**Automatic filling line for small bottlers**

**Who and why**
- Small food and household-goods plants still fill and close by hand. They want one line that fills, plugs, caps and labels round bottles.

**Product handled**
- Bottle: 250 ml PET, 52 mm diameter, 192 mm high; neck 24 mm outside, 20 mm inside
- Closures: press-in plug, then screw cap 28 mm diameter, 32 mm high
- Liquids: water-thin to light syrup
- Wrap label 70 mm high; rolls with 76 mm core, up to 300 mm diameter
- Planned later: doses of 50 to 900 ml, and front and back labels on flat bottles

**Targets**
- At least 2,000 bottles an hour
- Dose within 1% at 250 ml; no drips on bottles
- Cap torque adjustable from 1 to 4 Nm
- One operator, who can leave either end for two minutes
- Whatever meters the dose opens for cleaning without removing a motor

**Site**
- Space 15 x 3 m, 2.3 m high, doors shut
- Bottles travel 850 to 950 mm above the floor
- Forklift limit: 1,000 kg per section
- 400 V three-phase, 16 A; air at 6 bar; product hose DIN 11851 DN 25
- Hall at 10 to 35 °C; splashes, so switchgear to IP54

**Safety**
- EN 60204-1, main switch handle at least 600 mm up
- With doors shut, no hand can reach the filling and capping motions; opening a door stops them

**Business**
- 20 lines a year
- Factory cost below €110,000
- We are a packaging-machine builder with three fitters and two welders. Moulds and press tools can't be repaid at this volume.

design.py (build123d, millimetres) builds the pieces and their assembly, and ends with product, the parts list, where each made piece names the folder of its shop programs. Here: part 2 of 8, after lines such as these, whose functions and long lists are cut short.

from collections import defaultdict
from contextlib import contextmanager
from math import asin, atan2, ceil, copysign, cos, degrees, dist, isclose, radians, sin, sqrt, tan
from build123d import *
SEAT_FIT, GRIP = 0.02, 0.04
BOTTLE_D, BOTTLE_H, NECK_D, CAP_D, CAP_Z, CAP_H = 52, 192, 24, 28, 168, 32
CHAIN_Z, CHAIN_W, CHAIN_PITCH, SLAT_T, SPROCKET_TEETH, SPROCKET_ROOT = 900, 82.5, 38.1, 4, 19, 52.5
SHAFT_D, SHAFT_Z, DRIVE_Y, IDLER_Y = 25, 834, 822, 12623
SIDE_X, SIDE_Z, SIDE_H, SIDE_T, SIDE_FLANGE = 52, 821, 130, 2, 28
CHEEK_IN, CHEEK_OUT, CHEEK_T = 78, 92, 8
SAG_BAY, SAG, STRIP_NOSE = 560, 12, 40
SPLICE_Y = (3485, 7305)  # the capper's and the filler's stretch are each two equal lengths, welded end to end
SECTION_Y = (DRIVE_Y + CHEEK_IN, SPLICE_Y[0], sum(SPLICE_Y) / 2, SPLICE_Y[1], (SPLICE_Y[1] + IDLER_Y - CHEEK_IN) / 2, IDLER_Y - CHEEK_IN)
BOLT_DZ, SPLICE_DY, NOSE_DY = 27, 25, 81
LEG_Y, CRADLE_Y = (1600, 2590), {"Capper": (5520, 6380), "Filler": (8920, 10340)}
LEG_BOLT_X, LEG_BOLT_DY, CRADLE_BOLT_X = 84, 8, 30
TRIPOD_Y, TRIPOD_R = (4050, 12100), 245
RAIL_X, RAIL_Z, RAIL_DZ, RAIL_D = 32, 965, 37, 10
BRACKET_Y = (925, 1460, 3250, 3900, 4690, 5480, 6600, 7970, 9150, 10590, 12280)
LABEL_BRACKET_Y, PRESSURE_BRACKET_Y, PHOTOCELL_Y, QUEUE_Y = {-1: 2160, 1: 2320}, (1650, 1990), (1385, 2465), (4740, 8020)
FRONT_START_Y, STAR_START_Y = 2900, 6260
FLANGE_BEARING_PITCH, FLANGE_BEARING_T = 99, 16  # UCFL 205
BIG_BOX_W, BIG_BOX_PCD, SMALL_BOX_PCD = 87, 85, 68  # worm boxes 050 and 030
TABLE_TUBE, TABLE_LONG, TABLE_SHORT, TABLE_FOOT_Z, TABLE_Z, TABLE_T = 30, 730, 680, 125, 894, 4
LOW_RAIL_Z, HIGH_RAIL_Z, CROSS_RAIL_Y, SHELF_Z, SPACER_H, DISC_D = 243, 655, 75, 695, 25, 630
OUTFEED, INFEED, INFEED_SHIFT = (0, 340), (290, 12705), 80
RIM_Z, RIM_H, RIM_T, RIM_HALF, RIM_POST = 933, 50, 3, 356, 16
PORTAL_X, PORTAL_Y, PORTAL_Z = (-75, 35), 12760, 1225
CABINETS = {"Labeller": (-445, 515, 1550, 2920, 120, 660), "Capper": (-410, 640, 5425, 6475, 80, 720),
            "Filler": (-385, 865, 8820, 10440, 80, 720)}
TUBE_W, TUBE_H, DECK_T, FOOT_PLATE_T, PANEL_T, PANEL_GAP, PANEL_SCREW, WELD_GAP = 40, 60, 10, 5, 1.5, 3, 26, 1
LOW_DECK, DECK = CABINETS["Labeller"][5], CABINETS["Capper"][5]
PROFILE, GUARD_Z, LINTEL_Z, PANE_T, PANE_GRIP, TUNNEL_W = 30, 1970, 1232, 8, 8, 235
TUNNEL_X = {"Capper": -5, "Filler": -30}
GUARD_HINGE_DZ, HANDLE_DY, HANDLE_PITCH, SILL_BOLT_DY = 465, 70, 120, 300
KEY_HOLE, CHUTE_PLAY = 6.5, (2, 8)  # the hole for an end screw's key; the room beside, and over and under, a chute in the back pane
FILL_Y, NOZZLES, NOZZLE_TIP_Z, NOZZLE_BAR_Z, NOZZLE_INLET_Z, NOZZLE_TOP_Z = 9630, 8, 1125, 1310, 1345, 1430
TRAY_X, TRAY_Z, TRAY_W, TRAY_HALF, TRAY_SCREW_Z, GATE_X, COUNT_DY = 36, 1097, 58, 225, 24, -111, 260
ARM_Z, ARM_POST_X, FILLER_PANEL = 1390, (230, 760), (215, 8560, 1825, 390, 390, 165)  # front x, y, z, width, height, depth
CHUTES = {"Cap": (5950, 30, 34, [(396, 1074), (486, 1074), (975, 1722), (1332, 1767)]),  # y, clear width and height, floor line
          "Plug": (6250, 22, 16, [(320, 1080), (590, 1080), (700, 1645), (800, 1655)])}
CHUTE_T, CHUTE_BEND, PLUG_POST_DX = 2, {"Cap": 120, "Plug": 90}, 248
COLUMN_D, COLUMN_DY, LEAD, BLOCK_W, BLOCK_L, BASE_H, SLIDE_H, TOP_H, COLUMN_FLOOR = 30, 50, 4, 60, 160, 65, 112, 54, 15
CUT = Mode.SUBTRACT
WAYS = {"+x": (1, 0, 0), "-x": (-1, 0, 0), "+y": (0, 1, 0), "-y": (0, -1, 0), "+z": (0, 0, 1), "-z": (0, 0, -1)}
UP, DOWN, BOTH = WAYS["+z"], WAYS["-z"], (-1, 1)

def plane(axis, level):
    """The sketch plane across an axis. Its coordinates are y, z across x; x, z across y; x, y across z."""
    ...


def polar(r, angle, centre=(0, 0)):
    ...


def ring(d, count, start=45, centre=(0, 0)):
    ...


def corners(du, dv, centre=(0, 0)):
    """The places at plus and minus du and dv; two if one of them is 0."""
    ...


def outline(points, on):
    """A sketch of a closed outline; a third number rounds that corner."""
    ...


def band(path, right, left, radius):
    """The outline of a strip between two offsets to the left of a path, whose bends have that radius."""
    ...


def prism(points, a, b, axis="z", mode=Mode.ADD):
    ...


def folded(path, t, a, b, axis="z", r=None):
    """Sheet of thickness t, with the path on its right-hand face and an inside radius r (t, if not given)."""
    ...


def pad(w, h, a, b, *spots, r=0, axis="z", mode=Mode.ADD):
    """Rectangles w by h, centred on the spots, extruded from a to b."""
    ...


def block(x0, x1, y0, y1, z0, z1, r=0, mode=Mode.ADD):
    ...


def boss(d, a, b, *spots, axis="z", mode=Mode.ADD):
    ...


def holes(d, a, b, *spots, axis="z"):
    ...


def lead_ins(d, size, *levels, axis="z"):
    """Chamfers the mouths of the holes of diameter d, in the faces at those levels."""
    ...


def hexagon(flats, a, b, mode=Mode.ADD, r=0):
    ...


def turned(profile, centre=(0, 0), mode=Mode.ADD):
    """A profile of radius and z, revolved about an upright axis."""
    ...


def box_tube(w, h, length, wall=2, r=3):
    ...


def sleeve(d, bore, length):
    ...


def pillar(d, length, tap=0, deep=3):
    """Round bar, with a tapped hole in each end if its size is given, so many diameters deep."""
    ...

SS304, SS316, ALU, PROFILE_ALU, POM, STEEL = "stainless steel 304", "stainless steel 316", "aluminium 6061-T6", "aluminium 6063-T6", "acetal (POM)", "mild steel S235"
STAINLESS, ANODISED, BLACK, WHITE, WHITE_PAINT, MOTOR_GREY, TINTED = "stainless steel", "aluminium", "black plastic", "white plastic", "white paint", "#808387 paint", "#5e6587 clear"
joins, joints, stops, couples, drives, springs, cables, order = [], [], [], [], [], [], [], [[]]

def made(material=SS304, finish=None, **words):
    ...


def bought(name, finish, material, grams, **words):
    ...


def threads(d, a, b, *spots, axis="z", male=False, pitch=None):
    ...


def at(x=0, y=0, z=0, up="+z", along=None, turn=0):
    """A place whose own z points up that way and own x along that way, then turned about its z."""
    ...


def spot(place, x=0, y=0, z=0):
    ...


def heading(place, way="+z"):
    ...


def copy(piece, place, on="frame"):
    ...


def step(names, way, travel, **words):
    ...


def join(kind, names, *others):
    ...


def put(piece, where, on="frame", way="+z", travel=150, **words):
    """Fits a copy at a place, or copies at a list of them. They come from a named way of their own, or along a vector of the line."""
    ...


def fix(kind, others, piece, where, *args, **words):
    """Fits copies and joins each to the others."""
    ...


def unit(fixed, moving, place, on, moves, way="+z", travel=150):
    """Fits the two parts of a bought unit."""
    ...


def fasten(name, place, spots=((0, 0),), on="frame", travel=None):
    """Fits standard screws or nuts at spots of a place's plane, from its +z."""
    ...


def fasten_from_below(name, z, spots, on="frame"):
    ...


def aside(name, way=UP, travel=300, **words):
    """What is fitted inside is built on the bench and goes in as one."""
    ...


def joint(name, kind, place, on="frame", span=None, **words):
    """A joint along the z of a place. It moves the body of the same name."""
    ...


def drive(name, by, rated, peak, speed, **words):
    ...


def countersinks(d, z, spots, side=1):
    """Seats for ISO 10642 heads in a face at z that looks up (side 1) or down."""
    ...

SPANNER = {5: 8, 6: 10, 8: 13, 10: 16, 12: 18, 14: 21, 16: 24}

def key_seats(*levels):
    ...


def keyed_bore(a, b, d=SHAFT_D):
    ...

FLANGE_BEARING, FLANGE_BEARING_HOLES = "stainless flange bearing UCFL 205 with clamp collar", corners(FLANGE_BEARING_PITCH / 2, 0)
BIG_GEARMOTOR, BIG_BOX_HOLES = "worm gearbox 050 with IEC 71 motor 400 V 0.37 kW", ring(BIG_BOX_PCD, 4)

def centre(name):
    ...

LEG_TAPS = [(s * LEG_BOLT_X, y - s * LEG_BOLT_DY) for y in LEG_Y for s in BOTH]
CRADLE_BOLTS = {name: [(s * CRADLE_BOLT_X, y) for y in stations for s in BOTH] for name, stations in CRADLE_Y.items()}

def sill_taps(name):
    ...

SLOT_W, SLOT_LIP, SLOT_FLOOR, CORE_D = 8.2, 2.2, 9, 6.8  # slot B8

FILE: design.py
def profile(length, tapped=True, screws=(), keys=()):
    """screws: distance from the start and size of each screw that crosses it from its +y face. keys: distance and axis of each hole through which a neighbour's end screw is tightened."""
    half = PROFILE / 2
    slot = [(SLOT_W / 2, half + 1), (SLOT_W / 2, half - SLOT_LIP), (8.25, half - SLOT_LIP), (8.25, 10.25), (4, half - SLOT_FLOOR)]
    with BuildPart() as p:
        with BuildSketch():
            RectangleRounded(PROFILE, PROFILE, 2)
            with PolarLocations(0, 4):
                Polygon(*reversed(slot), *[(-u, v) for u, v in slot], align=None, mode=CUT)
            Circle(CORE_D / 2, mode=CUT)
        extrude(amount=length)
        if tapped:
            holes(8, 0, 22)
            holes(8, length - 22, length)
        for z, d in screws:
            holes(d + 0.6, -half, half, (0, z), axis="y")
            holes(2 * d - 1, half - SLOT_FLOOR, half, (0, z), axis="y")
        for z, axis in keys:
            holes(KEY_HOLE, -half, half, (0, z), axis=axis)
    return p.part


def guard_clear(name):
    """Clear sizes between the guard's profiles: across, along and high."""
    x0, x1, y0, y1 = CABINETS[name][:4]
    return x1 - x0 - 2 * PROFILE, y1 - y0 - 2 * PROFILE, GUARD_Z - DECK - 2 * PROFILE


def mullion_x(name):
    return [TUNNEL_X[name] + s * (TUNNEL_W + PROFILE) / 2 for s in BOTH]


def end_bays(name):
    """From and to x of the glazed bays in front of and behind the tunnel."""
    x0, x1 = CABINETS[name][:2]
    return {"front": (x0 + PROFILE, mullion_x(name)[0] - PROFILE / 2), "rear": (mullion_x(name)[1] + PROFILE / 2, x1 - PROFILE)}


def cross_profile(name):
    return profile(guard_clear(name)[0], screws=[(x - CABINETS[name][0] - PROFILE, 8) for x in mullion_x(name)])


def long_profile(name):
    return profile(guard_clear(name)[1], screws=[(guard_clear(name)[1] / 2 + s * SILL_BOLT_DY, 6) for s in BOTH])


@made(PROFILE_ALU)
def make_guard_post():
    return profile(GUARD_Z - DECK, tapped=False, keys=[(z, axis) for z in (PROFILE / 2, GUARD_Z - DECK - PROFILE / 2) for axis in "xy"])


@made(PROFILE_ALU)
def make_guard_mullion():
    return profile(guard_clear("Capper")[2], keys=[(LINTEL_Z - DECK - PROFILE, "x")])


@made(PROFILE_ALU)
def make_guard_lintel():
    return profile(TUNNEL_W)


@made(PROFILE_ALU)
def make_capper_cross_profile():
    return cross_profile("Capper")


@made(PROFILE_ALU)
def make_capper_long_profile():
    return long_profile("Capper")


@made(PROFILE_ALU)
def make_filler_cross_profile():
    return cross_profile("Filler")


@made(PROFILE_ALU)
def make_filler_long_profile():
    return long_profile("Filler")


def glazing(w, h, sink=SLOT_FLOOR - PANE_GRIP):
    """A pane for a clear opening w by h. Its edges have room in the slots to grow in the warmth, and an upright one stands on the lower slot's floor"""
    pad(w + 2 * PANE_GRIP, h + 2 * PANE_GRIP, -PANE_T / 2, PANE_T / 2, (0, -sink))
    pad(PROFILE + 2, PROFILE + 2, -PANE_T / 2, PANE_T / 2, *corners((w + PROFILE) / 2, (h + PROFILE) / 2), r=3.5, mode=CUT)


def end_pane(name, bay, windows=()):
    a, b = end_bays(name)[bay]
    with BuildPart() as p:
        glazing(b - a, guard_clear(name)[2])
        for x in windows:  # for the pads of the panel arm
            pad(44, 94, -PANE_T / 2, PANE_T / 2, (x - (a + b) / 2, ARM_Z - (DECK + GUARD_Z) / 2), r=6, mode=CUT)
    return p.part


def roof_pane(name):
    with BuildPart() as p:
        glazing(*guard_clear(name)[:2], sink=0)
    return p.part


@made("PC", TINTED)
def make_tunnel_pane():
    with BuildPart() as p:
        glazing(TUNNEL_W, GUARD_Z - LINTEL_Z - 1.5 * PROFILE)
    return p.part


@made("PC", TINTED)
def make_capper_front_pane():
    return end_pane("Capper", "front")


@made("PC", TINTED)
def make_capper_rear_pane():
    return end_pane("Capper", "rear")


@made("PC", TINTED)
def make_filler_front_pane():
    return end_pane("Filler", "front")


@made("PC", TINTED)
def make_filler_rear_pane():
    return end_pane("Filler", "rear")


@made("PC", TINTED)
def make_filler_arm_pane():
    return end_pane("Filler", "rear", ARM_POST_X)


@made("PC", TINTED)
def make_capper_back_pane():
    (_, w, h), x = guard_clear("Capper"), CABINETS["Capper"][1] - PROFILE / 2
    with BuildPart() as p:
        glazing(w, h)
        holes(14, -PANE_T / 2, PANE_T / 2, *corners(SILL_BOLT_DY, 0, (0, -h / 2 - SLOT_FLOOR)))
        for y, width, clear, (_, (x0, z0), (x1, z1), _) in CHUTES.values():  # each chute has room all round in its window
            slope = atan2(z1 - z0, x1 - x0)
            z, high = z0 + (x - x0) * tan(slope) + clear / 2 / cos(slope), (clear + 2 * CHUTE_T) / cos(slope) + PANE_T * tan(slope)
            pad(width + 2 * (CHUTE_T + CHUTE_PLAY[0]), round(high) + 2 * CHUTE_PLAY[1], -PANE_T / 2, PANE_T / 2, (y - centre("Capper")[1], round(z) - (DECK + GUARD_Z) / 2), r=4, mode=CUT)
    return p.part


@made("PC", TINTED)
def make_capper_roof_pane():
    return roof_pane("Capper")


@made("PC", TINTED)
def make_filler_roof_pane():
    return roof_pane("Filler")


GUARD_HINGE, GUARD_HINGE_OUT, GUARD_HINGE_HOLES = "polyamide hinge 50 x 54 with hammer-head clamp for slot 8", 9, [(-18, 0)]


def guard_door_screws(name):
    quarter = guard_clear(name)[1] / 4
    return [(quarter + u, k * GUARD_HINGE_DZ + v) for k in (-1, 0, 1) for u, v in GUARD_HINGE_HOLES] + corners(0, HANDLE_PITCH / 2, (HANDLE_DY - quarter, 0))


def guard_door(name):
    _, w, h = guard_clear(name)
    with BuildPart() as p:
        pad(w / 2 - 5, h - 6, -PANE_T, 0, r=3)
        holes(7, -PANE_T, 0, *guard_door_screws(name))
    return p.part


@made("PC", TINTED)
def make_capper_guard_door():
    return guard_door("Capper")


@made("PC", TINTED)
def make_filler_guard_door():
    return guard_door("Filler")


def hammer_head(u, v=0):
    """The screw that holds a fitting in a slot which runs along y under it."""
    pad(8, 20, -SLOT_LIP, 0, (u, v))
    pad(15, 20, -SLOT_LIP - 2.4, -SLOT_LIP, (u, v))


@bought(GUARD_HINGE, BLACK, "PA6-GF30", 30)
def make_guard_hinge_post_leaf():
    with BuildPart() as p:
        block(7.5, 27, -25, 25, 0, GUARD_HINGE_OUT, r=3)
        for a, b in ((-25, -12), (12, 25)):
            boss(14, a, b, (0, GUARD_HINGE_OUT), axis="y")
            block(0, 12, a, b, 2, GUARD_HINGE_OUT)
        boss(6, -12, 12, (0, GUARD_HINGE_OUT), axis="y")
        hammer_head(PROFILE / 2)
    return p.part


@bought(GUARD_HINGE, BLACK, "PA6-GF30", 22, threads=threads(6, 0, GUARD_HINGE_OUT, *GUARD_HINGE_HOLES))
def make_guard_hinge_door_leaf():
    with BuildPart() as p:
        block(-27, -7.5, -25, 25, 0, GUARD_HINGE_OUT, r=3)
        boss(14, -11.9, 11.9, (0, GUARD_HINGE_OUT), axis="y")
        block(-12, 0, -11.9, 11.9, 2, GUARD_HINGE_OUT)
        holes(6.1, -12, 12, (0, GUARD_HINGE_OUT), axis="y")
        holes(6, 0, GUARD_HINGE_OUT, *GUARD_HINGE_HOLES)
    return p.part


REAR_HINGE, REAR_HINGE_L, REAR_DOOR_EDGE = "continuous hinge 1100 with a clamp channel for panes of 8 and hammer-head clamps for slot 8", 1100, 5.5


@made("PC", TINTED)
def make_filler_rear_door():
    _, w, h = guard_clear("Filler")
    with BuildPart() as p:  # the way to the tank, valves and barrels
        block(2.5 - w / 4, w / 4 - REAR_DOOR_EDGE, 3 - h / 2, h / 2 - 3, -PANE_T, 0, r=3)
        holes(20, -PANE_T, 0, (HANDLE_DY - w / 4, 150))  # finger pull, in front of the tank's wall
    return p.part


@bought(REAR_HINGE, ANODISED, PROFILE_ALU, 620)
def make_rear_hinge_post_leaf():
    half = REAR_HINGE_L / 2
    with BuildPart() as p:
        block(7.5, 27, -half, half, 0, GUARD_HINGE_OUT, r=3)
        for a, b in ((-half, 50 - half), (half - 50, half)):
            boss(14, a, b, (0, GUARD_HINGE_OUT), axis="y")
            block(0, 12, a, b, 2, GUARD_HINGE_OUT)
        boss(6, 50 - half, half - 50, (0, GUARD_HINGE_OUT), axis="y")
        for k in (-1, 0, 1):
            hammer_head(PROFILE / 2, k * GUARD_HINGE_DZ)
    return p.part


@bought(REAR_HINGE, ANODISED, PROFILE_ALU, 980)
def make_rear_hinge_door_leaf():
    half, knuckle = REAR_HINGE_L / 2, REAR_HINGE_L / 2 - 50.1
    with BuildPart() as p:
        block(-27, -7.5, -half, half, 0, GUARD_HINGE_OUT)
        block(-27, 2.5 - REAR_DOOR_EDGE, -knuckle, knuckle, -PANE_T - 2.5, 2)
        boss(14, -knuckle, knuckle, (0, GUARD_HINGE_OUT), axis="y")
        block(-12, 0, -knuckle, knuckle, 2, GUARD_HINGE_OUT)
        block(-27, -REAR_DOOR_EDGE, -half, half, GRIP - PANE_T, 0, mode=CUT)
        holes(6.1, -half, half, (0, GUARD_HINGE_OUT), axis="y")
    return p.part


@bought("polyamide bow handle 120, M6", BLACK, "PA6-GF30", 60, threads=threads(6, 0, 12, *corners(0, HANDLE_PITCH / 2)))
def make_guard_handle():
    half = HANDLE_PITCH / 2
    with BuildPart() as p:
        prism(band([(-half, 0), (-half, 40), (half, 40), (half, 0)], -7, 7, 18), -10, 10, "x")
        holes(6, 0, 12, *corners(0, half))
    return p.part


DOOR_INSIDE, ACTUATOR_T, ACTUATOR_W, ACTUATOR_DY, INTERLOCK_H, INTERLOCK_BACK = PANE_T - PROFILE / 2, 10, 40, 25, 28, 28  # from the middle of the sill's top


@bought("coded door interlock 24 V with magnetic catch for two leaves, with hammer-head clamp", WHITE, "PBT-GF30", 120)
def make_door_interlock():
    half = ACTUATOR_DY + ACTUATOR_W / 2
    with BuildPart() as p:
        block(DOOR_INSIDE + ACTUATOR_T, INTERLOCK_BACK, -half, half, 0, INTERLOCK_H, r=2)
        block(-4, 10, -10, 10, 0, 2.5)
        hammer_head(0)
    return p.part


@bought("coded actuator with catch magnet 30 N for the door interlock, on a clamp shoe for panes of 8 with one-way screws", WHITE, "PBT-GF30", 30)
def make_interlock_actuator():
    half, outside, edge, shoe = ACTUATOR_W / 2, DOOR_INSIDE - PANE_T, 3, 1.5
    with BuildPart() as p:  # one on the lower edge of each leaf
        block(DOOR_INSIDE, DOOR_INSIDE + ACTUATOR_T, -half, half, edge + 2, INTERLOCK_H)
        block(outside - shoe, DOOR_INSIDE + shoe, -half, half, edge - shoe, INTERLOCK_H)
        block(outside + GRIP, DOOR_INSIDE, -half, half, edge, INTERLOCK_H, mode=CUT)
    return p.part


def interlock_place(name, k):
    """On the front (0) or rear (1) sill; its x points into the guard."""
    return at(guard_lines(name)[0][k], centre(name)[1], DECK + PROFILE, turn=180 * k)


def fit_guard_leaf(piece, place, body, actuator_place, interlock):
    """A leaf with its half of the interlock, on which it shuts."""
    with aside(body, heading(place), 150):
        leaf = put(piece, place, body)
        actuator = fix("clamp", leaf, "Interlock actuator", actuator_place, body, DOWN, 40)
    stops.append({"joint": body, "at": 0, "between": [actuator, interlock]})
    return leaf


def fit_profile(piece, place, length):
    """A profile with a screw in each end, whose heads slide down the slots of its neighbours."""
    name = put(piece, place, way="+y")
    fasten("Button screw M8x20", place * at(z=-SLOT_LIP, up="-z"))
    fasten("Button screw M8x20", place * at(z=length + SLOT_LIP))
    return name


def guard_lines(name):
    x0, x1, y0, y1 = CABINETS[name][:4]
    return (x0 + PROFILE / 2, x1 - PROFILE / 2), (y0 + PROFILE / 2, y1 - PROFILE / 2)


def lay_guard_sills(name):
    """Gives the door interlocks, the front one first."""
    (xs, ys), (across, along, _), z, interlocks = guard_lines(name), guard_clear(name), DECK + PROFILE / 2, []
    for k, x in enumerate(xs):
        with aside(f"{name.lower()} sill {k + 1}"):
            sill = put(f"{name} long profile", place := at(x, ys[0] + PROFILE / 2, z, "+y"))
            if not k or name == "Filler":
                interlocks.append(fix("clamp", sill, "Door interlock", interlock_place(name, k), way="+y", travel=along))
            fasten("Button screw M8x20", place * at(z=-SLOT_LIP, up="-z"))
            fasten("Button screw M8x20", place * at(z=along + SLOT_LIP))
    fasten("Button screw M6x30", at(z=DECK + PROFILE - SLOT_FLOOR), sill_taps(name))
    for k, y in enumerate(ys):
        with aside(f"{name.lower()} tunnel {k + 1}"):
            fit_profile(f"{name} cross profile", at(xs[0] + PROFILE / 2, y, z, "+x", turn=180), across)
            put("Guard mullion", [at(x, y, DECK + PROFILE) for x in mullion_x(name)])
            fasten("Button screw M8x35", at(0, y, DECK + SLOT_FLOOR, "-z"), [(x, 0) for x in mullion_x(name)])
    return interlocks


def raise_guard(name):
    """Stands the corner posts, and the pane that the capper's chutes are led through."""
    xs, ys = guard_lines(name)
    posts = put("Guard post", [at(x, y, DECK) for x in xs for y in ys])
    if name == "Capper":
        fix("rests", "Capper long profile-2", "Capper back pane", at(xs[1], centre(name)[1], (DECK + GUARD_Z) / 2, "+x"), way=UP, travel=GUARD_Z - DECK)
    return posts


def hang_rear_doors(posts, interlock):
    quarter = guard_clear("Filler")[1] / 4
    for post, side, hand in zip(posts, BOTH, ("left", "right")):
        place, body = at(CABINETS["Filler"][1], FILL_Y + side * quarter, (DECK + GUARD_Z) / 2, "+x", turn=90 - 90 * side), f"filler rear {hand} guard door"
        door = fit_guard_leaf("Filler rear door", place, body, Pos(0, side * ACTUATOR_DY) * interlock_place("Filler", 1), interlock)
        leaves = unit("Rear hinge post leaf", "Rear hinge door leaf", place * Pos(quarter, 0), "frame", body, UP, GUARD_Z - DECK)
        join("clamp", leaves[0], post)
        join("clamp", leaves[1], door)
        joint(body, "hinge", place * at(quarter, 0, GUARD_HINGE_OUT, "+y"), span=(0, 180))


def close_guard(name, posts, interlocks):
    (xs, ys), (across, along, high), (cx, cy, _) = guard_lines(name), guard_clear(name), centre(name)
    middle, top, drop, lintels = (DECK + GUARD_Z) / 2, GUARD_Z - PROFILE / 2, high + 100, []
    for k, y in enumerate(ys):
        with aside(f"{name.lower()} lintel {k + 1}", travel=drop):
            lintels.append(fit_profile("Guard lintel", at(TUNNEL_X[name] - TUNNEL_W / 2, y, LINTEL_Z, "+x"), TUNNEL_W))
    for lintel, y in zip(lintels, ys):
        fix("rests", lintel, "Tunnel pane", at(TUNNEL_X[name], y, (LINTEL_Z + top) / 2, "-y"), way=UP, travel=drop)
    for bay, (a, b) in end_bays(name).items():
        for k, y in enumerate(ys):
            piece = "Filler arm pane" if (name, bay, k) == ("Filler", "rear", 0) else f"{name} {bay} pane"
            fix("rests", f"{name} cross profile-{k + 1}", piece, at((a + b) / 2, y, middle, "-y"), way=UP, travel=drop)
    if name == "Filler":
        fit_filler_panel()
        hang_rear_doors(posts[2:], interlocks[1])
    for post, side, hand in zip(posts, BOTH, ("right", "left")):
        place, body = at(CABINETS[name][0], cy + side * along / 4, middle, "-x", turn=90 + 90 * side), f"{name.lower()} {hand} guard door"
        door = fit_guard_leaf(f"{name} guard door", place, body, Pos(0, side * ACTUATOR_DY) * interlock_place(name, 0), interlocks[0])
        for k in (side, 0, -side):
            leaves = unit("Guard hinge post leaf", "Guard hinge door leaf", place * Pos(along / 4, k * GUARD_HINGE_DZ), "frame", body, UP, drop)
            join("clamp", leaves[0], post)
        put("Guard handle", place * Pos(HANDLE_DY - along / 4, 0), body)
        fasten("Button screw M6x16", place * at(z=-PANE_T, up="-z"), guard_door_screws(name), body)
        joint(body, "hinge", place * at(along / 4, 0, GUARD_HINGE_OUT, "+y"), span=(0, 180))
    with aside(f"{name.lower()} roof"):
        roof = put(f"{name} roof pane", at(cx, cy, top - (SLOT_W - PANE_T) / 2))
        frame = [("cross", at(xs[0] + PROFILE / 2, y, top, "+x"), across, (0, s, 0)) for s, y in zip(BOTH, ys)]
        for kind, place, length, way in frame + [("long", at(x, ys[0] + PROFILE / 2, top, "+y"), along, (s, 0, 0)) for s, x in zip(BOTH, xs)]:
            join("rests", roof, put(f"{name} {kind} profile", place, way=way))
            fasten("Button screw M8x20", place * at(z=-SLOT_LIP, up="-z"))
            fasten("Button screw M8x20", place * at(z=length + SLOT_LIP))
    fasten("Button screw M8x35", at(z=GUARD_Z - SLOT_FLOOR), [(x, y) for x in mullion_x(name) for y in ys])


# ---------------------------------------------------------------- conveyor

SIDE_BOTTOM, SIDE_TOP, CHAIN_R = SIDE_Z - SIDE_H / 2, SIDE_Z + SIDE_H / 2, CHAIN_Z - SHAFT_Z
STATION_Y = [*LEG_Y, *BRACKET_Y, *LABEL_BRACKET_Y.values(), *PRESSURE_BRACKET_Y, *PHOTOCELL_Y]
SPLICE_HOLES = corners(0, BOLT_DZ, (SPLICE_DY, 0))


def conveyor_side(k, bay=0, uses=1):
    """bay: the side, along z, whose flange is left off where the chain sags. uses: the sections in a row that it is drilled for."""
    start, end = SECTION_Y[k:k + 2]
    drilled = sorted({(y - start) % (end - start) for y in STATION_Y + [j + SPLICE_DY for j in SPLICE_Y] if start < y < SECTION_Y[k + uses]})
    with BuildPart() as p:
        folded([(-SIDE_FLANGE, -SIDE_H / 2), (0, -SIDE_H / 2), (0, SIDE_H / 2), (-SIDE_FLANGE, SIDE_H / 2)], SIDE_T, 0, end - start, "y", 3)
        holes(9, -SIDE_T, 0, *[s for y in drilled for s in corners(0, BOLT_DZ, (y, 0))], axis="x")
        if bay:
            edge = sorted((bay * SIDE_H / 2, bay * (SIDE_H / 2 - 7)))
            block(-SIDE_FLANGE, 0, 0, SAG_BAY - CHEEK_IN, *edge, mode=CUT)
            block(-SIDE_T, 0, 0, SAG_BAY - CHEEK_IN - 3, *edge)
    return p.part


@made()
def make_drive_section_side():
    return conveyor_side(0, -1)


@made()
def make_front_drive_section_side():
    return conveyor_side(0, 1)


@made()
def make_capper_section_side():
    return conveyor_side(1, uses=2)


@made()
def make_filler_section_side():
    return conveyor_side(3, uses=2)


@made()
def make_conveyor_cheek():
    with BuildPart() as p:
        block(-CHEEK_OUT, CHEEK_IN, SIDE_BOTTOM - SHAFT_Z, SIDE_TOP - SHAFT_Z, -CHEEK_T / 2, CHEEK_T / 2)
        holes(40, -CHEEK_T, CHEEK_T)
        holes(9, -CHEEK_T, CHEEK_T, *BIG_BOX_HOLES)
        holes(14, -CHEEK_T, CHEEK_T, *FLANGE_BEARING_HOLES)  # UCFL 205
    return p.part


NOSE_HOLES = corners(36, 0)


@made()
def make_nose_bar():
    with BuildPart() as p:  # ties the cheeks and carries the table's edge
        pad(2 * (SIDE_X - CHEEK_T), 20, TABLE_Z - 20, TABLE_Z)
        holes(5, TABLE_Z - 20, TABLE_Z, *NOSE_HOLES)
    return p.part


@made()
def make_splice_plate():
    with BuildPart() as p:
        pad(80, 80, 0, 4, r=4)
        holes(8, 0, 4, *SPLICE_HOLES)
    return p.part


@made()
def make_conveyor_spacer():
    return pillar(16, 2 * (SIDE_X - SIDE_T), 8)


def strip(length):
    prism([(-2, 10), (23, 10), (23, 0), (0, 0), (0, -SIDE_T), (8, -SIDE_T), (8, -SIDE_T - 2), (-2, -SIDE_T - 2)], 0, length, "y")


@bought("clip-on wear strip 25 x 10, from the coil", "#27457e plastic", "UHMW-PE", 3000)
def make_wear_strip():
    with BuildPart() as p:
        strip(SECTION_Y[-1] - SECTION_Y[0])
    return p.part


@bought("clip-on wear strip 25 x 10, from the coil, ends bevelled", "#27457e plastic", "UHMW-PE", 2870)
def make_return_strip():
    length = SECTION_Y[-1] - DRIVE_Y - SAG_BAY
    with BuildPart() as p:
        strip(length)
        for end, inward in ((0, 1), (length, -1)):
            prism([(end, 1), (end + inward * STRIP_NOSE, 10), (end, 10)], -2, 23, "x", CUT)
    return p.part


def loop(length, inner, outer, a, b, axis="z"):
    """An endless band round two wheels, at 0 and at length along the first axis of the sketch."""
    with BuildSketch(plane(axis, a)) as sketch:
        with Locations((length / 2, 0)):
            SlotCenterToCenter(length, 2 * outer)
            SlotCenterToCenter(length, 2 * inner, mode=CUT)
    extrude(sketch.sketch, b - a, dir=WAYS["+" + axis])


def chain_run(r):
    """A sketch of what the chain encloses at that radius of its sprockets."""
    length, hung = IDLER_Y - DRIVE_Y, SAG_BAY + STRIP_NOSE
    with BuildSketch(Plane.YZ) as sketch:
        with BuildLine():
            Line((0, r), (length, r))
            ThreePointArc((length, r), (length + r, 0), (length, -r))
            Line((length, -r), (hung, -r))
            ThreePointArc((hung, -r), (hung / 2, -r - SAG), (0, -r))
            ThreePointArc((0, -r), (-r, 0), (0, r))
        make_face()
    return sketch.sketch


@bought("acetal slat chain 820, 82.5 wide, pitch 38.1, 629 links", "#b9bcc0 plastic", POM, 20000)
def make_slat_chain():
    with BuildPart() as p:
        extrude(chain_run(CHAIN_R), CHAIN_W / 2, both=True)
        extrude(chain_run(SPROCKET_ROOT), CHAIN_W / 2, both=True, mode=CUT)
        for a, b in ((-CHAIN_W / 2, -21), (-14, 14), (21, CHAIN_W / 2)):  # leaves the hinge eyes as two bands
            extrude(Pos(a, 0) * chain_run(CHAIN_R - SLAT_T), b - a, dir=WAYS["+x"], mode=CUT)
    return p.part


@bought("split sprocket for slat chain 820, 19 teeth, bore 25 keyed, with clamp screws", BLACK, "PA6", 380)
def make_sprocket():
    with BuildPart() as p:
        boss(117, -13, 13)
        holes(12, -13, 13, *ring(CHAIN_PITCH / sin(radians(360 / SPROCKET_TEETH)), SPROCKET_TEETH))
        boss(2 * SPROCKET_ROOT, -21, 21)
        keyed_bore(-21, 21)
    return p.part


BIG_BOX_X = SIDE_X + SPACER_H + BIG_BOX_W / 2


def conveyor_shaft(end, *keys):
    with BuildPart() as p:
        boss(SHAFT_D, -SIDE_X - 38, end)
        chamfer(p.edges().filter_by(GeomType.CIRCLE), 1)
        key_seats(*keys)
        if BIG_BOX_X in keys:
            holes(8, end - 20, end)
    return p.part


@made()
def make_drive_shaft():
    return conveyor_shaft(BIG_BOX_X + 46, 0, BIG_BOX_X)


@made()
def make_idler_shaft():
    return conveyor_shaft(SIDE_X + 38, 0)


LEG_T = 6


@made()
def make_long_conveyor_leg():
    with BuildPart() as p:
        folded([(SIDE_X, SIDE_Z + BOLT_DZ + 15), (SIDE_X, LOW_DECK), (SIDE_X + 50, LOW_DECK)], LEG_T, -25, 25, "y", 9)
        holes(9, SIDE_X, SIDE_X + LEG_T, *corners(0, BOLT_DZ, (0, SIDE_Z)), axis="x")
        holes(9, LOW_DECK, LOW_DECK + LEG_T, (LEG_BOLT_X, -LEG_BOLT_DY))
    return p.part


@made()
def make_conveyor_cradle():
    half, top = SIDE_X + LEG_T, SIDE_BOTTOM + 35
    with BuildPart() as p:
        folded([(-half, top), (-half, DECK), (half, DECK), (half, top)], LEG_T, -25, 25, "y", 9)
        holes(8, DECK, DECK + LEG_T, *corners(CRADLE_BOLT_X, 0))
    return p.part


@made()
def make_leg_gusset():
    with BuildPart() as p:
        prism([(10, 0), (44, 0), (44, 8), (6, 62), (0, 62), (0, 10)], 15, 15 + LEG_T, "y")
    return p.part


SADDLE_Z, SADDLE_HOLES, TRIPOD_TUBE, TRIPOD_HUB_Z = 718, corners(0, 38), 42.4, (158, 250)


@made()
def make_stand_saddle():
    with BuildPart() as p:
        folded([(-46, SIDE_BOTTOM), (-46, SADDLE_Z), (46, SADDLE_Z), (46, SIDE_BOTTOM)], 4, -60, 60, "y", 5)
        holes(8, SADDLE_Z, SADDLE_Z + 4, *SADDLE_HOLES)
    return p.part


@bought("polyamide support head for tube 42.4, with clamp screw", BLACK, "PA6-GF30", 260)
def make_stand_head():
    with BuildPart() as p:
        pad(76, 104, SADDLE_Z - 12, SADDLE_Z, r=12)
        boss(60, SADDLE_Z - 80, SADDLE_Z - 12)
        block(24, 48, -12, 12, SADDLE_Z - 76, SADDLE_Z - 44, r=4)
        holes(TRIPOD_TUBE - GRIP, SADDLE_Z - 80, SADDLE_Z - 18)
        holes(9, SADDLE_Z - 12, SADDLE_Z, *SADDLE_HOLES)
    return p.part


@made()
def make_stand_tube():
    return sleeve(TRIPOD_TUBE, TRIPOD_TUBE - 4, 570)


TRIPOD_FEET = ring(2 * TRIPOD_R, 3, 15)


@bought("polyamide tripod base for tube 42.4, with clamp screws", BLACK, "PA6-GF30", 1500, threads=threads(12, 85, 125, *TRIPOD_FEET))
def make_tripod():
    low, high = TRIPOD_HUB_Z
    with BuildPart() as p:
        boss(84, low, high)
        for x, y in TRIPOD_FEET:
            leg = outline([(30, low + 4), (85, low + 4, 40), (TRIPOD_R, 90), (TRIPOD_R, 132), (85, high - 6, 40), (30, high - 4)], Plane((0, 0, 0), (x, y, 0), (y, -x, 0)))
            extrude(leg, 15, both=True)
        boss(38, 85, 142, *TRIPOD_FEET)
        holes(TRIPOD_TUBE - GRIP, low, high)
        holes(12, 85, 125, *TRIPOD_FEET)
    return p.part


@bought("levelling foot M12 x 100, base 75, with lock nut", STAINLESS, SS304, 190, threads=threads(12, 85, 115, male=True))
def make_tripod_foot():
    with BuildPart() as p:
        turned([(0, 0), (38, 0), (38, 7), (11, 15), (9, 24), (6, 24), (6, 115), (0, 115)])
        hexagon(SPANNER[12], 74, 85)
    return p.part


BRACKET_X, BRACKET_WALL, ROD_END = 120, 10, 158


@bought("polyamide side bracket with star-knob clamp for a rod of 12", BLACK, "PA6-GF30", 210)
def make_rod_bracket():
    with BuildPart() as p:
        prism([(SIDE_X, 822), (84, 822, 10), (BRACKET_X + 17, 886, 20), (BRACKET_X + 17, 984), (BRACKET_X - 17, 984), (BRACKET_X - 17, 900, 12), (76, 880, 12), (SIDE_X, 880)], -21, 21, "y")
        turned([(0, 984), (13, 984), (13, 1004), (9, 1008), (12, 1016), (21, 1020, 3), (21, 1032, 6), (0, 1036)], (BRACKET_X, 0))
        holes(12, BRACKET_X - 17, BRACKET_X + 17, (0, RAIL_Z), axis="x")
        holes(9, SIDE_X, BRACKET_X, (0, SIDE_Z + BOLT_DZ), axis="x")
        holes(18, SIDE_X + BRACKET_WALL, BRACKET_X + 17, (0, SIDE_Z + BOLT_DZ), axis="x")
    return p.part


@bought("adjustable guide rail bracket with star knob, rod 12 and clamp for two rails of 10", BLACK, "PA6-GF30", 370)
def make_rail_bracket():
    with BuildPart() as p:
        add(make_rod_bracket())
        jaw = [(RAIL_X - 3, -50, 0), (52, -50, 8), (66, -14, 10), (66, 14, 10), (52, 50, 8), (RAIL_X - 3, 50, 0)]
        prism([(x, RAIL_Z + z, r) for x, z, r in jaw], -18, 18, "y")
        holes(RAIL_D, -18, 18, *corners(0, RAIL_DZ, (RAIL_X, RAIL_Z)), axis="y")
        boss(12, 66, ROD_END, (0, RAIL_Z), axis="x")
    return p.part


RAILS = {"Outfeed rail": (815, {-1: 715, 1: 715}), "Label rail": (350, {1: 2180}), "Front link rail": (2870, {-1: 2810}),
         "Rear link rail": (2680, {1: 2995}), "Infeed rail": (6245, {-1: 6225, 1: 6225})}  # length, and where it starts on each side
HAIRPIN_Y, HAIRPIN_Z = (2025, 2700), (RAIL_Z - RAIL_DZ, 1042)  # the front head labels through the gap that follows this rail
HAIRPIN_R = (HAIRPIN_Z[1] - HAIRPIN_Z[0]) / 2
HAIRPIN_LEG = HAIRPIN_Y[1] - HAIRPIN_Y[0] - HAIRPIN_R


@made()
def make_outfeed_rail():
    return pillar(RAIL_D, RAILS["Outfeed rail"][0])


@made()
def make_label_rail():
    return pillar(RAIL_D, RAILS["Label rail"][0])


@made()
def make_hairpin_rail():
    with BuildPart() as p:
        boss(RAIL_D, -HAIRPIN_LEG, 0, *corners(0, HAIRPIN_R), axis="y")
        revolve(p.faces().group_by(Axis.Y)[-1].sort_by(Axis.Z)[0], Axis.X, 180)
    return p.part


@made()
def make_front_link_rail():
    return pillar(RAIL_D, RAILS["Front link rail"][0])


@made()
def make_rear_link_rail():
    return pillar(RAIL_D, RAILS["Rear link rail"][0])


@made()
def make_infeed_rail():
    with BuildPart() as p:
        boss(RAIL_D, 0, RAILS["Infeed rail"][0])
    return p.part


def side_place(side, y):
    """A station on the rear (1) or front (-1) side, with its x pointing away from the chain."""
    return at(0, y, turn=90 - 90 * side)

def build_conveyor():
    for place in (side_place(s, y) for y in LEG_Y for s in BOTH):
        fix("weld", put("Long conveyor leg", place), "Leg gusset", place * Pos(SIDE_X + LEG_T, 0, LOW_DECK + LEG_T))
    fasten("Bolt M8x16", at(z=LOW_DECK + LEG_T), LEG_TAPS)
    with aside("conveyor", travel=1300):
        put("Conveyor spacer", [at(SIDE_T - SIDE_X, y, SIDE_Z + dz, "+x") for dz, stations in ((BOLT_DZ, BRACKET_Y + LEG_Y), (-BOLT_DZ, LEG_Y)) for y in stations])
        sides = {s: [put(f"{section} section side", at(s * SIDE_X, y, SIDE_Z) * Rot(0, 90 - 90 * s, 0), way="+x") for section, y in zip(("Drive" if s > 0 else "Front drive", "Capper", "Capper", "Filler", "Filler"), SECTION_Y)] for s in BOTH}
        for s in BOTH:
            join("weld", *sides[s][1:3])
            join("weld", *sides[s][3:])
        for end, y, up, nose in ((0, DRIVE_Y, "+x", -NOSE_DY), (-1, IDLER_Y, "-x", NOSE_DY)):
            cheeks = [fix("weld", sides[s][end], "Conveyor cheek", at(s * (SIDE_X - CHEEK_T / 2), y, SHAFT_Z, up), way="-x") for s in BOTH]
            fix("weld", cheeks, "Nose bar", at(0, y + nose))
        for piece, stations in (("Stand saddle", TRIPOD_Y), ("Conveyor cradle", sum(CRADLE_Y.values(), ()))):
            for y in stations:
                fix("weld", [sides[s][sum(j < y for j in SECTION_Y) - 1] for s in BOTH], piece, at(0, y), way=DOWN)
        for s, up in zip(BOTH, ("+x", "-x")):
            stations = [LABEL_BRACKET_Y[s], *(PRESSURE_BRACKET_Y + PHOTOCELL_Y) * (s < 0)]
            join("weld", fasten("Nut M8", at(s * (SIDE_X - SIDE_T), 0, SIDE_Z + BOLT_DZ, up, "+y"), [(y, 0) for y in stations], travel=45), sides[s][0])
            for side, y in zip(sides[s][::2], SPLICE_Y):
                face = side_place(s, y) * at(SIDE_X, 0, SIDE_Z, "+x", turn=90 - 90 * s)
                fix("weld", side, "Splice plate", face * Pos(0, 0, -SIDE_T - 4), path=[[-s * 40, 0, 0], [0, 0, 150]])
                fasten("Button screw M8x20", face, SPLICE_HOLES)
            for piece, start, z in (("Return strip", DRIVE_Y + SAG_BAY, SIDE_BOTTOM + SIDE_T), ("Wear strip", SECTION_Y[0], SIDE_TOP)):
                fix("clamp", sides[s], piece, side_place(s, start if s > 0 else SECTION_Y[-1]) * Pos(SIDE_X - SIDE_FLANGE, 0, z), path=[[-s * 30, 0, 0], [0, 0, 200 if z > SIDE_Z else -25]])
        put("Gearbox spacer", at(SIDE_X, DRIVE_Y, SHAFT_Z, "+x"))
        motor = [copy("Big gearmotor", at(BIG_BOX_X, DRIVE_Y, SHAFT_Z, "-x", "-z")), copy("Big gearmotor output", at(BIG_BOX_X, DRIVE_Y, SHAFT_Z, "+x"), "conveyor")]
        step(motor, WAYS["+x"], 150)
        fasten("Bolt M8x45", at(SIDE_X - CHEEK_T, DRIVE_Y, SHAFT_Z, "-x"), BIG_BOX_HOLES)
        for body, y, piece in (("conveyor", DRIVE_Y, "Drive shaft"), ("conveyor idler", IDLER_Y, "Idler shaft")):
            axis = at(0, y, SHAFT_Z, "+x")
            sprocket = put("Sprocket", axis, body, UP)
            with aside(piece.lower(), WAYS["+x"], 250):
                shaft = put(piece, axis, body)
                put("Key", [axis * Pos(0, 0, z) for z in ((0, BIG_BOX_X) if y == DRIVE_Y else (0,))], body, "+x")
            join("clamp", sprocket, shaft)
            for s in (-1,) if y == DRIVE_Y else BOTH:
                face = side_place(s, y) * at(SIDE_X, 0, SHAFT_Z, "+x")
                join("clamp", unit("Flange bearing", "Flange bearing ring", face, "frame", body)[1], shaft)
                fasten("Bolt M14x25", face * Pos(0, 0, FLANGE_BEARING_T), FLANGE_BEARING_HOLES)
            joint(body, "hinge", axis)
        put("End washer", at(BIG_BOX_X + 46, DRIVE_Y, SHAFT_Z, "+x"), "conveyor")
        fasten("Bolt M8x16", at(BIG_BOX_X + 49, DRIVE_Y, SHAFT_Z, "+x"), on="conveyor")
        put("Slat chain", at(0, DRIVE_Y, SHAFT_Z), in_place="threaded")
    drive("conveyor", motor, 55, 90, 280)  # 30:1
    couples.append({"follows": "conveyor idler", "drive": "conveyor", "between": ["Sprocket-1", "Sprocket-2"], "belt": "Slat chain-1"})
    for s in BOTH:
        fasten("Bolt M8x16", side_place(s, 0) * at(SIDE_X + LEG_T, 0, SIDE_Z, "+x"), [hole for y in LEG_Y for hole in corners(0, BOLT_DZ, (s * y, 0))])
    fasten_from_below("Bolt M8x16", DECK - DECK_T, sum(CRADLE_BOLTS.values(), []))
    for k, y in enumerate(TRIPOD_Y):
        with aside(f"stand {k + 1}", WAYS["-x"], 500):
            base = put("Tripod", at(0, y))
            put("Tripod foot", [at(u, y + v) for u, v in TRIPOD_FEET], way=DOWN)
            tube = fix("clamp", base, "Stand tube", at(0, y, SADDLE_Z - 18, "-z"), way=UP)
            fix("clamp", tube, "Stand head", at(0, y))
        fasten("Button screw M8x20", at(0, y, SADDLE_Z - 12, "-z"), SADDLE_HOLES)


def bolt_brackets(side, stations):
    fasten("Cap screw M8x25", side_place(side, 0) * at(SIDE_X + BRACKET_WALL, 0, SIDE_Z + BOLT_DZ, "+x"), [(side * y, 0) for y in stations], travel=95)


QUEUE_X, QUEUE_Z = 64, RAIL_Z - 15


@bought("diffuse photocell for clear bottles 24 V with rail clamp", BLACK, "PBT-GF30", 60)
def make_rail_photocell():
    with BuildPart() as p:
        block(RAIL_X - 3, QUEUE_X + 8, -11, 11, QUEUE_Z, RAIL_Z + RAIL_DZ + 12, r=2)
        pad(2 * RAIL_D, RAIL_D, -11, 11, (RAIL_X - RAIL_D / 2, RAIL_Z + RAIL_DZ), r=4.99, axis="y", mode=CUT)
        holes(10, RAIL_X - 3, RAIL_X - 2, (0, RAIL_Z), axis="x")
    return p.part


RAIL_SENSORS = [*[(-1, y) for y in QUEUE_Y], *[(1, y + BOTTLE_D / 2) for y in QUEUE_Y], *[(1, FILL_Y + s * COUNT_DY) for s in BOTH], (-1, FRONT_START_Y), (1, STAR_START_Y)]


def fit_guide_rails():
    for side in BOTH:
        stations = (*BRACKET_Y, LABEL_BRACKET_Y[side])
        clamps = put("Rail bracket", [side_place(side, y) for y in stations])
        bolt_brackets(side, stations)
        for piece, (length, starts) in RAILS.items():
            if (piece, side) == ("Label rail", -1):
                join("clamp", [clamps[-1], "Cross clamp-1"], put("Hairpin rail", at(-RAIL_X, HAIRPIN_Y[0] + HAIRPIN_LEG, HAIRPIN_Z[0] + HAIRPIN_R), way="+y", travel=500))
            if side in starts:
                held = [clamp for clamp, y in zip(clamps, stations) if 0 < y - starts[side] < length]
                rails = put(piece, [at(side * RAIL_X, starts[side], RAIL_Z + dz * RAIL_DZ, "+y") for dz in BOTH], travel=length)
                join("clamp", held, *rails)
                for beside, y in RAIL_SENSORS:
                    if beside == side and 0 < y - starts[side] < length:
                        fix("clamp", rails[1], "Rail photocell", side_place(side, y), way="+x", travel=40)


# ---------------------------------------------------------------- turntables

@made()
def make_table_leg():
    return box_tube(TABLE_TUBE, TABLE_TUBE, TABLE_Z - TABLE_FOOT_Z - FOOT_PLATE_T)


@made()
def make_table_long_rail():
    return box_tube(TABLE_TUBE, TABLE_TUBE, TABLE_LONG - TABLE_TUBE)


@made()
def make_table_short_rail():
    return box_tube(TABLE_TUBE, TABLE_TUBE, TABLE_SHORT - TABLE_TUBE)


JACK_SCREWS, JACK_SCREW_L = [(-73, 46), (49, 46)], 150


@made()
def make_table_shelf():
    low = HIGH_RAIL_Z + TABLE_TUBE / 2 - SHELF_Z
    with BuildPart() as p:
        folded([(70, low), (70, 0), (-70, 0), (-70, low)], 3, -380, 320, "x", 4)
        holes(44, -3, 0)
        holes(9, -3, 0, *BIG_BOX_HOLES)
        holes(6, -3, 0, *JACK_SCREWS)
    return p.part


@made(ALU)
def make_gearbox_spacer():
    with BuildPart() as p:
        boss(105, 0, SPACER_H)
        holes(70.2, 0, SPACER_H)  # spigot of worm box 050
        lead_ins(70.2, 0.5, 0, SPACER_H)
        holes(9, 0, SPACER_H, *BIG_BOX_HOLES)
    return p.part


TABLE_BOX_Z, HUB_T = SHELF_Z + SPACER_H + BIG_BOX_W / 2, 10


@made()
def make_disc_shaft():
    top = TABLE_Z - HUB_T - TABLE_BOX_Z
    with BuildPart() as p:
        turned([(0, -46), (SHAFT_D / 2 - 1, -46), (SHAFT_D / 2, -45), (SHAFT_D / 2, 46), (17.5, 46), (17.5, top), (SHAFT_D / 2, top), (SHAFT_D / 2, top + 7), (SHAFT_D / 2 - 1, top + 8), (0, top + 8)])
        key_seats(0)
        holes(8, -46, -26)
    return p.part


@made()
def make_disc_hub():
    return sleeve(160, SHAFT_D + 0.2, HUB_T)


@made()
def make_table_disc():
    with BuildPart() as p:
        boss(DISC_D, 0, TABLE_T)
    return p.part


POST_OFF = RIM_HALF + RIM_T + RIM_POST / 2
OUTFEED_POSTS = [at(-POST_OFF, -270), at(-POST_OFF, 65), at(POST_OFF, -270), at(POST_OFF, 270), at(150, POST_OFF)]
OUTFEED_RIM, RIM_BEND = [(42, RIM_HALF), (RIM_HALF, RIM_HALF), (RIM_HALF, -RIM_HALF), (-RIM_HALF, -RIM_HALF), (-RIM_HALF, 160), (-42, RIM_HALF)], 8
INFEED_RIM_R, INFEED_RIM_ARC = DISC_D / 2 + 4, (-145, 160)
INFEED_POSTS = [at(turn=a) * Pos(INFEED_RIM_R + RIM_T + RIM_POST / 2, 0) for a in (-120, 0, 120)]
LANE_MOUTH_Y, LANE_SLANT, LANE_HALF, LANE_BEND = 12600, 30, 29, 30  # where the lane turns off the chain toward the disc
INFEED_DISC = (INFEED[0] + INFEED_SHIFT, INFEED[1])


def nose_screws(x, y):
    spots = [(x + u, y) for u, _ in NOSE_HOLES]
    holes(5.5, 0, TABLE_T, *spots)
    countersinks(5, TABLE_T, spots)


@made()
def make_outfeed_table_top():
    with BuildPart() as p:
        block(-385, 385, -365, 380, 0, TABLE_T, r=4)
        block(-SIDE_X, SIDE_X, 370, DRIVE_Y - 30 - OUTFEED[1], 0, TABLE_T)  # dead plate up to the chain
        holes(DISC_D + 4, 0, TABLE_T)
        nose_screws(0, DRIVE_Y - NOSE_DY - OUTFEED[1])
    return p.part


@made()
def make_infeed_table_top():
    with BuildPart() as p:
        block(-395 - INFEED_SHIFT, 350, -385, 385, 0, TABLE_T, r=4)
        block(-48 - INFEED_DISC[0], 48 - INFEED_DISC[0], -390, IDLER_Y + 30 - INFEED[1], 0, TABLE_T, mode=CUT)  # the chain runs in this notch
        holes(DISC_D + 4, 0, TABLE_T)
        nose_screws(-INFEED_DISC[0], IDLER_Y + NOSE_DY - INFEED_DISC[1])
    return p.part


def square_post(top):
    with BuildPart() as p:
        pad(RIM_POST, RIM_POST, 0, top - TABLE_Z - TABLE_T)
    return p.part


@made()
def make_rim_post():
    return square_post(RIM_Z + 42)


@made()
def make_portal_post():
    return square_post(PORTAL_Z - 6)


@made()
def make_portal_bar():
    with BuildPart() as p:
        block(PORTAL_X[0] - 8, PORTAL_X[1] + 30, -10, 10, -6, 0)
    return p.part


@made()
def make_outfeed_rim():
    with BuildPart() as p:
        folded(OUTFEED_RIM, RIM_T, 0, RIM_H, r=RIM_BEND)
    return p.part


def sector(inner, outer, start, end, a, b):
    section = outline([(inner, a), (outer, a), (outer, b), (inner, b)], Plane.XZ.rotated((0, 0, start)))
    revolve(section, Axis.Z, end - start)


@made()
def make_infeed_rim():
    with BuildPart() as p:
        sector(INFEED_RIM_R, INFEED_RIM_R + RIM_T, *INFEED_RIM_ARC, 0, RIM_H)
    return p.part


def slanted_lane(side, x):
    """The point at that x on the rear (1) or front (-1) side of the lane that leaves the infeed disc."""
    return x, LANE_MOUTH_Y + x / tan(radians(LANE_SLANT)) - side * LANE_HALF / sin(radians(LANE_SLANT))


@made()
def make_infeed_deflector():
    face = at(*INFEED_DISC) * INFEED_POSTS[0] * Pos(RIM_POST / 2 + RIM_T, RIM_POST / 2)
    (x, y, _), (dx, dy, _) = spot(face), heading(face, "+y")
    with BuildPart() as p:  # peels the outer row of bottles off the disc
        folded([slanted_lane(1, INFEED_DISC[0] - INFEED_RIM_R + BOTTLE_D + 8), slanted_lane(1, LANE_HALF), (LANE_HALF, y + (LANE_HALF - x) * dy / dx), (x, y)], RIM_T, 0, RIM_H, r=LANE_BEND)
    return p.part


@made()
def make_infeed_guide():
    face = PORTAL_X[1] + RIM_POST / 2 + RIM_T
    with BuildPart() as p:  # leads that row from the rim's end to the front rail
        folded([(-LANE_HALF, LANE_MOUTH_Y - 120), slanted_lane(-1, -LANE_HALF), slanted_lane(-1, face), (face, PORTAL_Y + 70)], RIM_T, 0, RIM_H, r=LANE_BEND)
    return p.part


# The plough reaches over the bottles, comes down at the disc's middle, and curves outward with the turning to a bottle's width from the rim
PLOUGH_FOOT, PLOUGH_TURN, PLOUGH_TOP, PLOUGH_Z, PLOUGH_BEND, PLOUGH_LEAD, PLOUGH_R, PLOUGH_ARC = 380, 45, 300, 55, 20, 20, 120, 160


@made()
def make_infeed_plough():
    with BuildPart() as p:  # moves the inner bottles out into the row that the deflector takes
        with BuildLine() as path:
            bow = FilletPolyline((PLOUGH_FOOT, 0, 0), (PLOUGH_FOOT, 0, PLOUGH_TOP), (0, 0, PLOUGH_TOP), (0, 0, PLOUGH_Z), (PLOUGH_BEND + PLOUGH_LEAD, 0, PLOUGH_Z), radius=PLOUGH_BEND)
            blade = TangentArc(bow @ 1, (*polar(PLOUGH_R, PLOUGH_ARC - 90, (PLOUGH_BEND + PLOUGH_LEAD, PLOUGH_R)), PLOUGH_Z), tangent=(1, 0, 0))
            Line(blade @ 1, blade @ 1 + blade % 1 * PLOUGH_LEAD)
        with BuildSketch(Plane((PLOUGH_FOOT, 0, 0))):
            Circle(RAIL_D / 2)
        sweep(path=path.wire())
    return p.part


def build_table(body, middle, turn, width, shift, top, posts):
    """The shelf lies along the table's own x; the disc stands shift from the middle along its own -y."""
    table = at(*middle, turn=turn)
    axis, feet, half = table * Pos(0, -shift), corners(TABLE_LONG / 2, width / 2), TABLE_TUBE / 2
    side_rail = "Table long rail" if width == TABLE_LONG else "Table short rail"
    legs = put("Table leg", [table * Pos(*s, TABLE_FOOT_Z + FOOT_PLATE_T) for s in feet])
    for k, s in enumerate(BOTH):
        fix("weld", legs[k::2], "Table long rail", table * at(half - TABLE_LONG / 2, s * width / 2, LOW_RAIL_Z, "+x"), way=DOWN)
    rails = [fix("weld", legs[2 * k:2 * k + 2], side_rail, table * at(s * TABLE_LONG / 2, half - width / 2, z, "+y"), way=UP, travel=700) for z in (LOW_RAIL_Z, HIGH_RAIL_Z) for k, s in enumerate(BOTH)]
    cross = fix("weld", rails[2:], "Table long rail", [axis * at(half - TABLE_LONG / 2, s * CROSS_RAIL_Y, HIGH_RAIL_Z, "+x") for s in BOTH], way=UP)
    fix("weld", cross, "Table shelf", axis * Pos(0, 0, SHELF_Z))
    level = at(*spot(axis, z=TABLE_Z))
    plate = fix("weld", legs, top, level)
    for leg, s in zip(legs, feet):
        fix("press", leg, "Table foot", table * Pos(*s), way=DOWN)
    put("Gearbox spacer", axis * Pos(0, 0, SHELF_Z))
    box = axis * at(z=TABLE_BOX_Z, turn=90 - 2 * turn)
    motor = unit("Big gearmotor", "Big gearmotor output", box, "frame", body, travel=20)
    fasten("Bolt M8x45", axis * at(z=SHELF_Z - 3, up="-z"), BIG_BOX_HOLES)
    with aside(body):
        shaft = put("Disc shaft", box, body)
        hub = fix("weld", shaft, "Disc hub", level * Pos(0, 0, -HUB_T), body)
        fix("weld", hub, "Table disc", level, body)
        put("Key", box, body, "+x")
    put("End washer", box * at(z=-46, up="-z"), body)
    fasten("Bolt M8x16", box * at(z=-49, up="-z"), on=body)
    joint(body, "hinge", box)
    drive(body, motor, 55, 90, 84)  # 100:1
    standing = fix("weld", plate, "Rim post", [level * Pos(0, 0, TABLE_T) * post for post in posts])
    fix("weld", standing, top.replace("table top", "rim"), level * Pos(0, 0, RIM_Z - TABLE_Z))


def build_tables():
    with aside("collection table", WAYS["-y"], 600):
        build_table("collection disc", OUTFEED, 0, TABLE_SHORT, 0, "Outfeed table top", OUTFEED_POSTS)
        fasten_from_below(f"Bolt M6x{JACK_SCREW_L}", SHELF_Z + SPACER_H + 1 - JACK_SCREW_L, [spot(at(*OUTFEED), *s)[:2] for s in JACK_SCREWS])
    with aside("infeed table", path=[[0, 0, 15], [-40, 0, 0], [0, 600, 0]]):
        build_table("infeed disc", INFEED, 90, TABLE_LONG, INFEED_SHIFT, "Infeed table top", INFEED_POSTS)
        posts = fix("weld", "Infeed table top-1", "Portal post", [at(x, PORTAL_Y, TABLE_Z + TABLE_T) for x in PORTAL_X])
        fix("weld", posts, "Portal bar", at(0, PORTAL_Y, PORTAL_Z))
        fix("weld", posts[1], "Infeed guide", at(z=RIM_Z), way="-y", travel=400)
        fix("weld", f"Rim post-{len(OUTFEED_POSTS) + 1}", "Infeed deflector", at(z=RIM_Z))
        fix("weld", "Infeed table top-1", "Infeed plough", at(*INFEED_DISC, TABLE_Z + TABLE_T, turn=PLOUGH_TURN))
    for y in (DRIVE_Y - NOSE_DY, IDLER_Y + NOSE_DY):
        fasten("Countersunk screw M5x16", at(0, y, TABLE_Z + TABLE_T), NOSE_HOLES)


# ---------------------------------------------------------------- height settings

COLUMN_SPOTS, SLIDE_FACE_HOLES, SLIDE_FOOT_HOLES, COLLAR_H = corners(0, COLUMN_DY), corners(25, 32, (0, SLIDE_H / 2)), corners(21, 0), 15
TOP_FLOOR, WHEEL_H, WHEEL_SEAT, LEAD_D, LEAD_NECK_D, LEAD_FLAT, LEAD_NUT_H, LEAD_PLAY = 19, 30, 22, 16, 11.95, 4.5, 32, 0.3
LEAD_NUT_D, COLUMN_BUSH_D, WHEEL_WEB_Z, SLIDE_SEAT = 24, 36, 26, BLOCK_W / 2 - 10


@made(ALU)
def make_column_base():
    with BuildPart() as p:
        pad(BLOCK_W, BLOCK_L, 0, BASE_H, r=4)
        holes(COLUMN_D, COLUMN_FLOOR, BASE_H, *COLUMN_SPOTS)
        holes(11, 0, COLUMN_FLOOR, *COLUMN_SPOTS)
        lead_ins(COLUMN_D, 1, BASE_H)
    return p.part


@made(ALU)
def make_column_top():
    with BuildPart() as p:
        pad(BLOCK_W, BLOCK_L, -TOP_H, 0, r=8)
        holes(COLUMN_D, -TOP_H, -TOP_FLOOR, *COLUMN_SPOTS)
        holes(11, -TOP_FLOOR, 0, *COLUMN_SPOTS)
        holes(18, -10, 0, *COLUMN_SPOTS)
        holes(12, -TOP_H, 0)
        lead_ins(COLUMN_D, 1, -TOP_H)
        lead_ins(12, 0.5, -TOP_H)
    return p.part
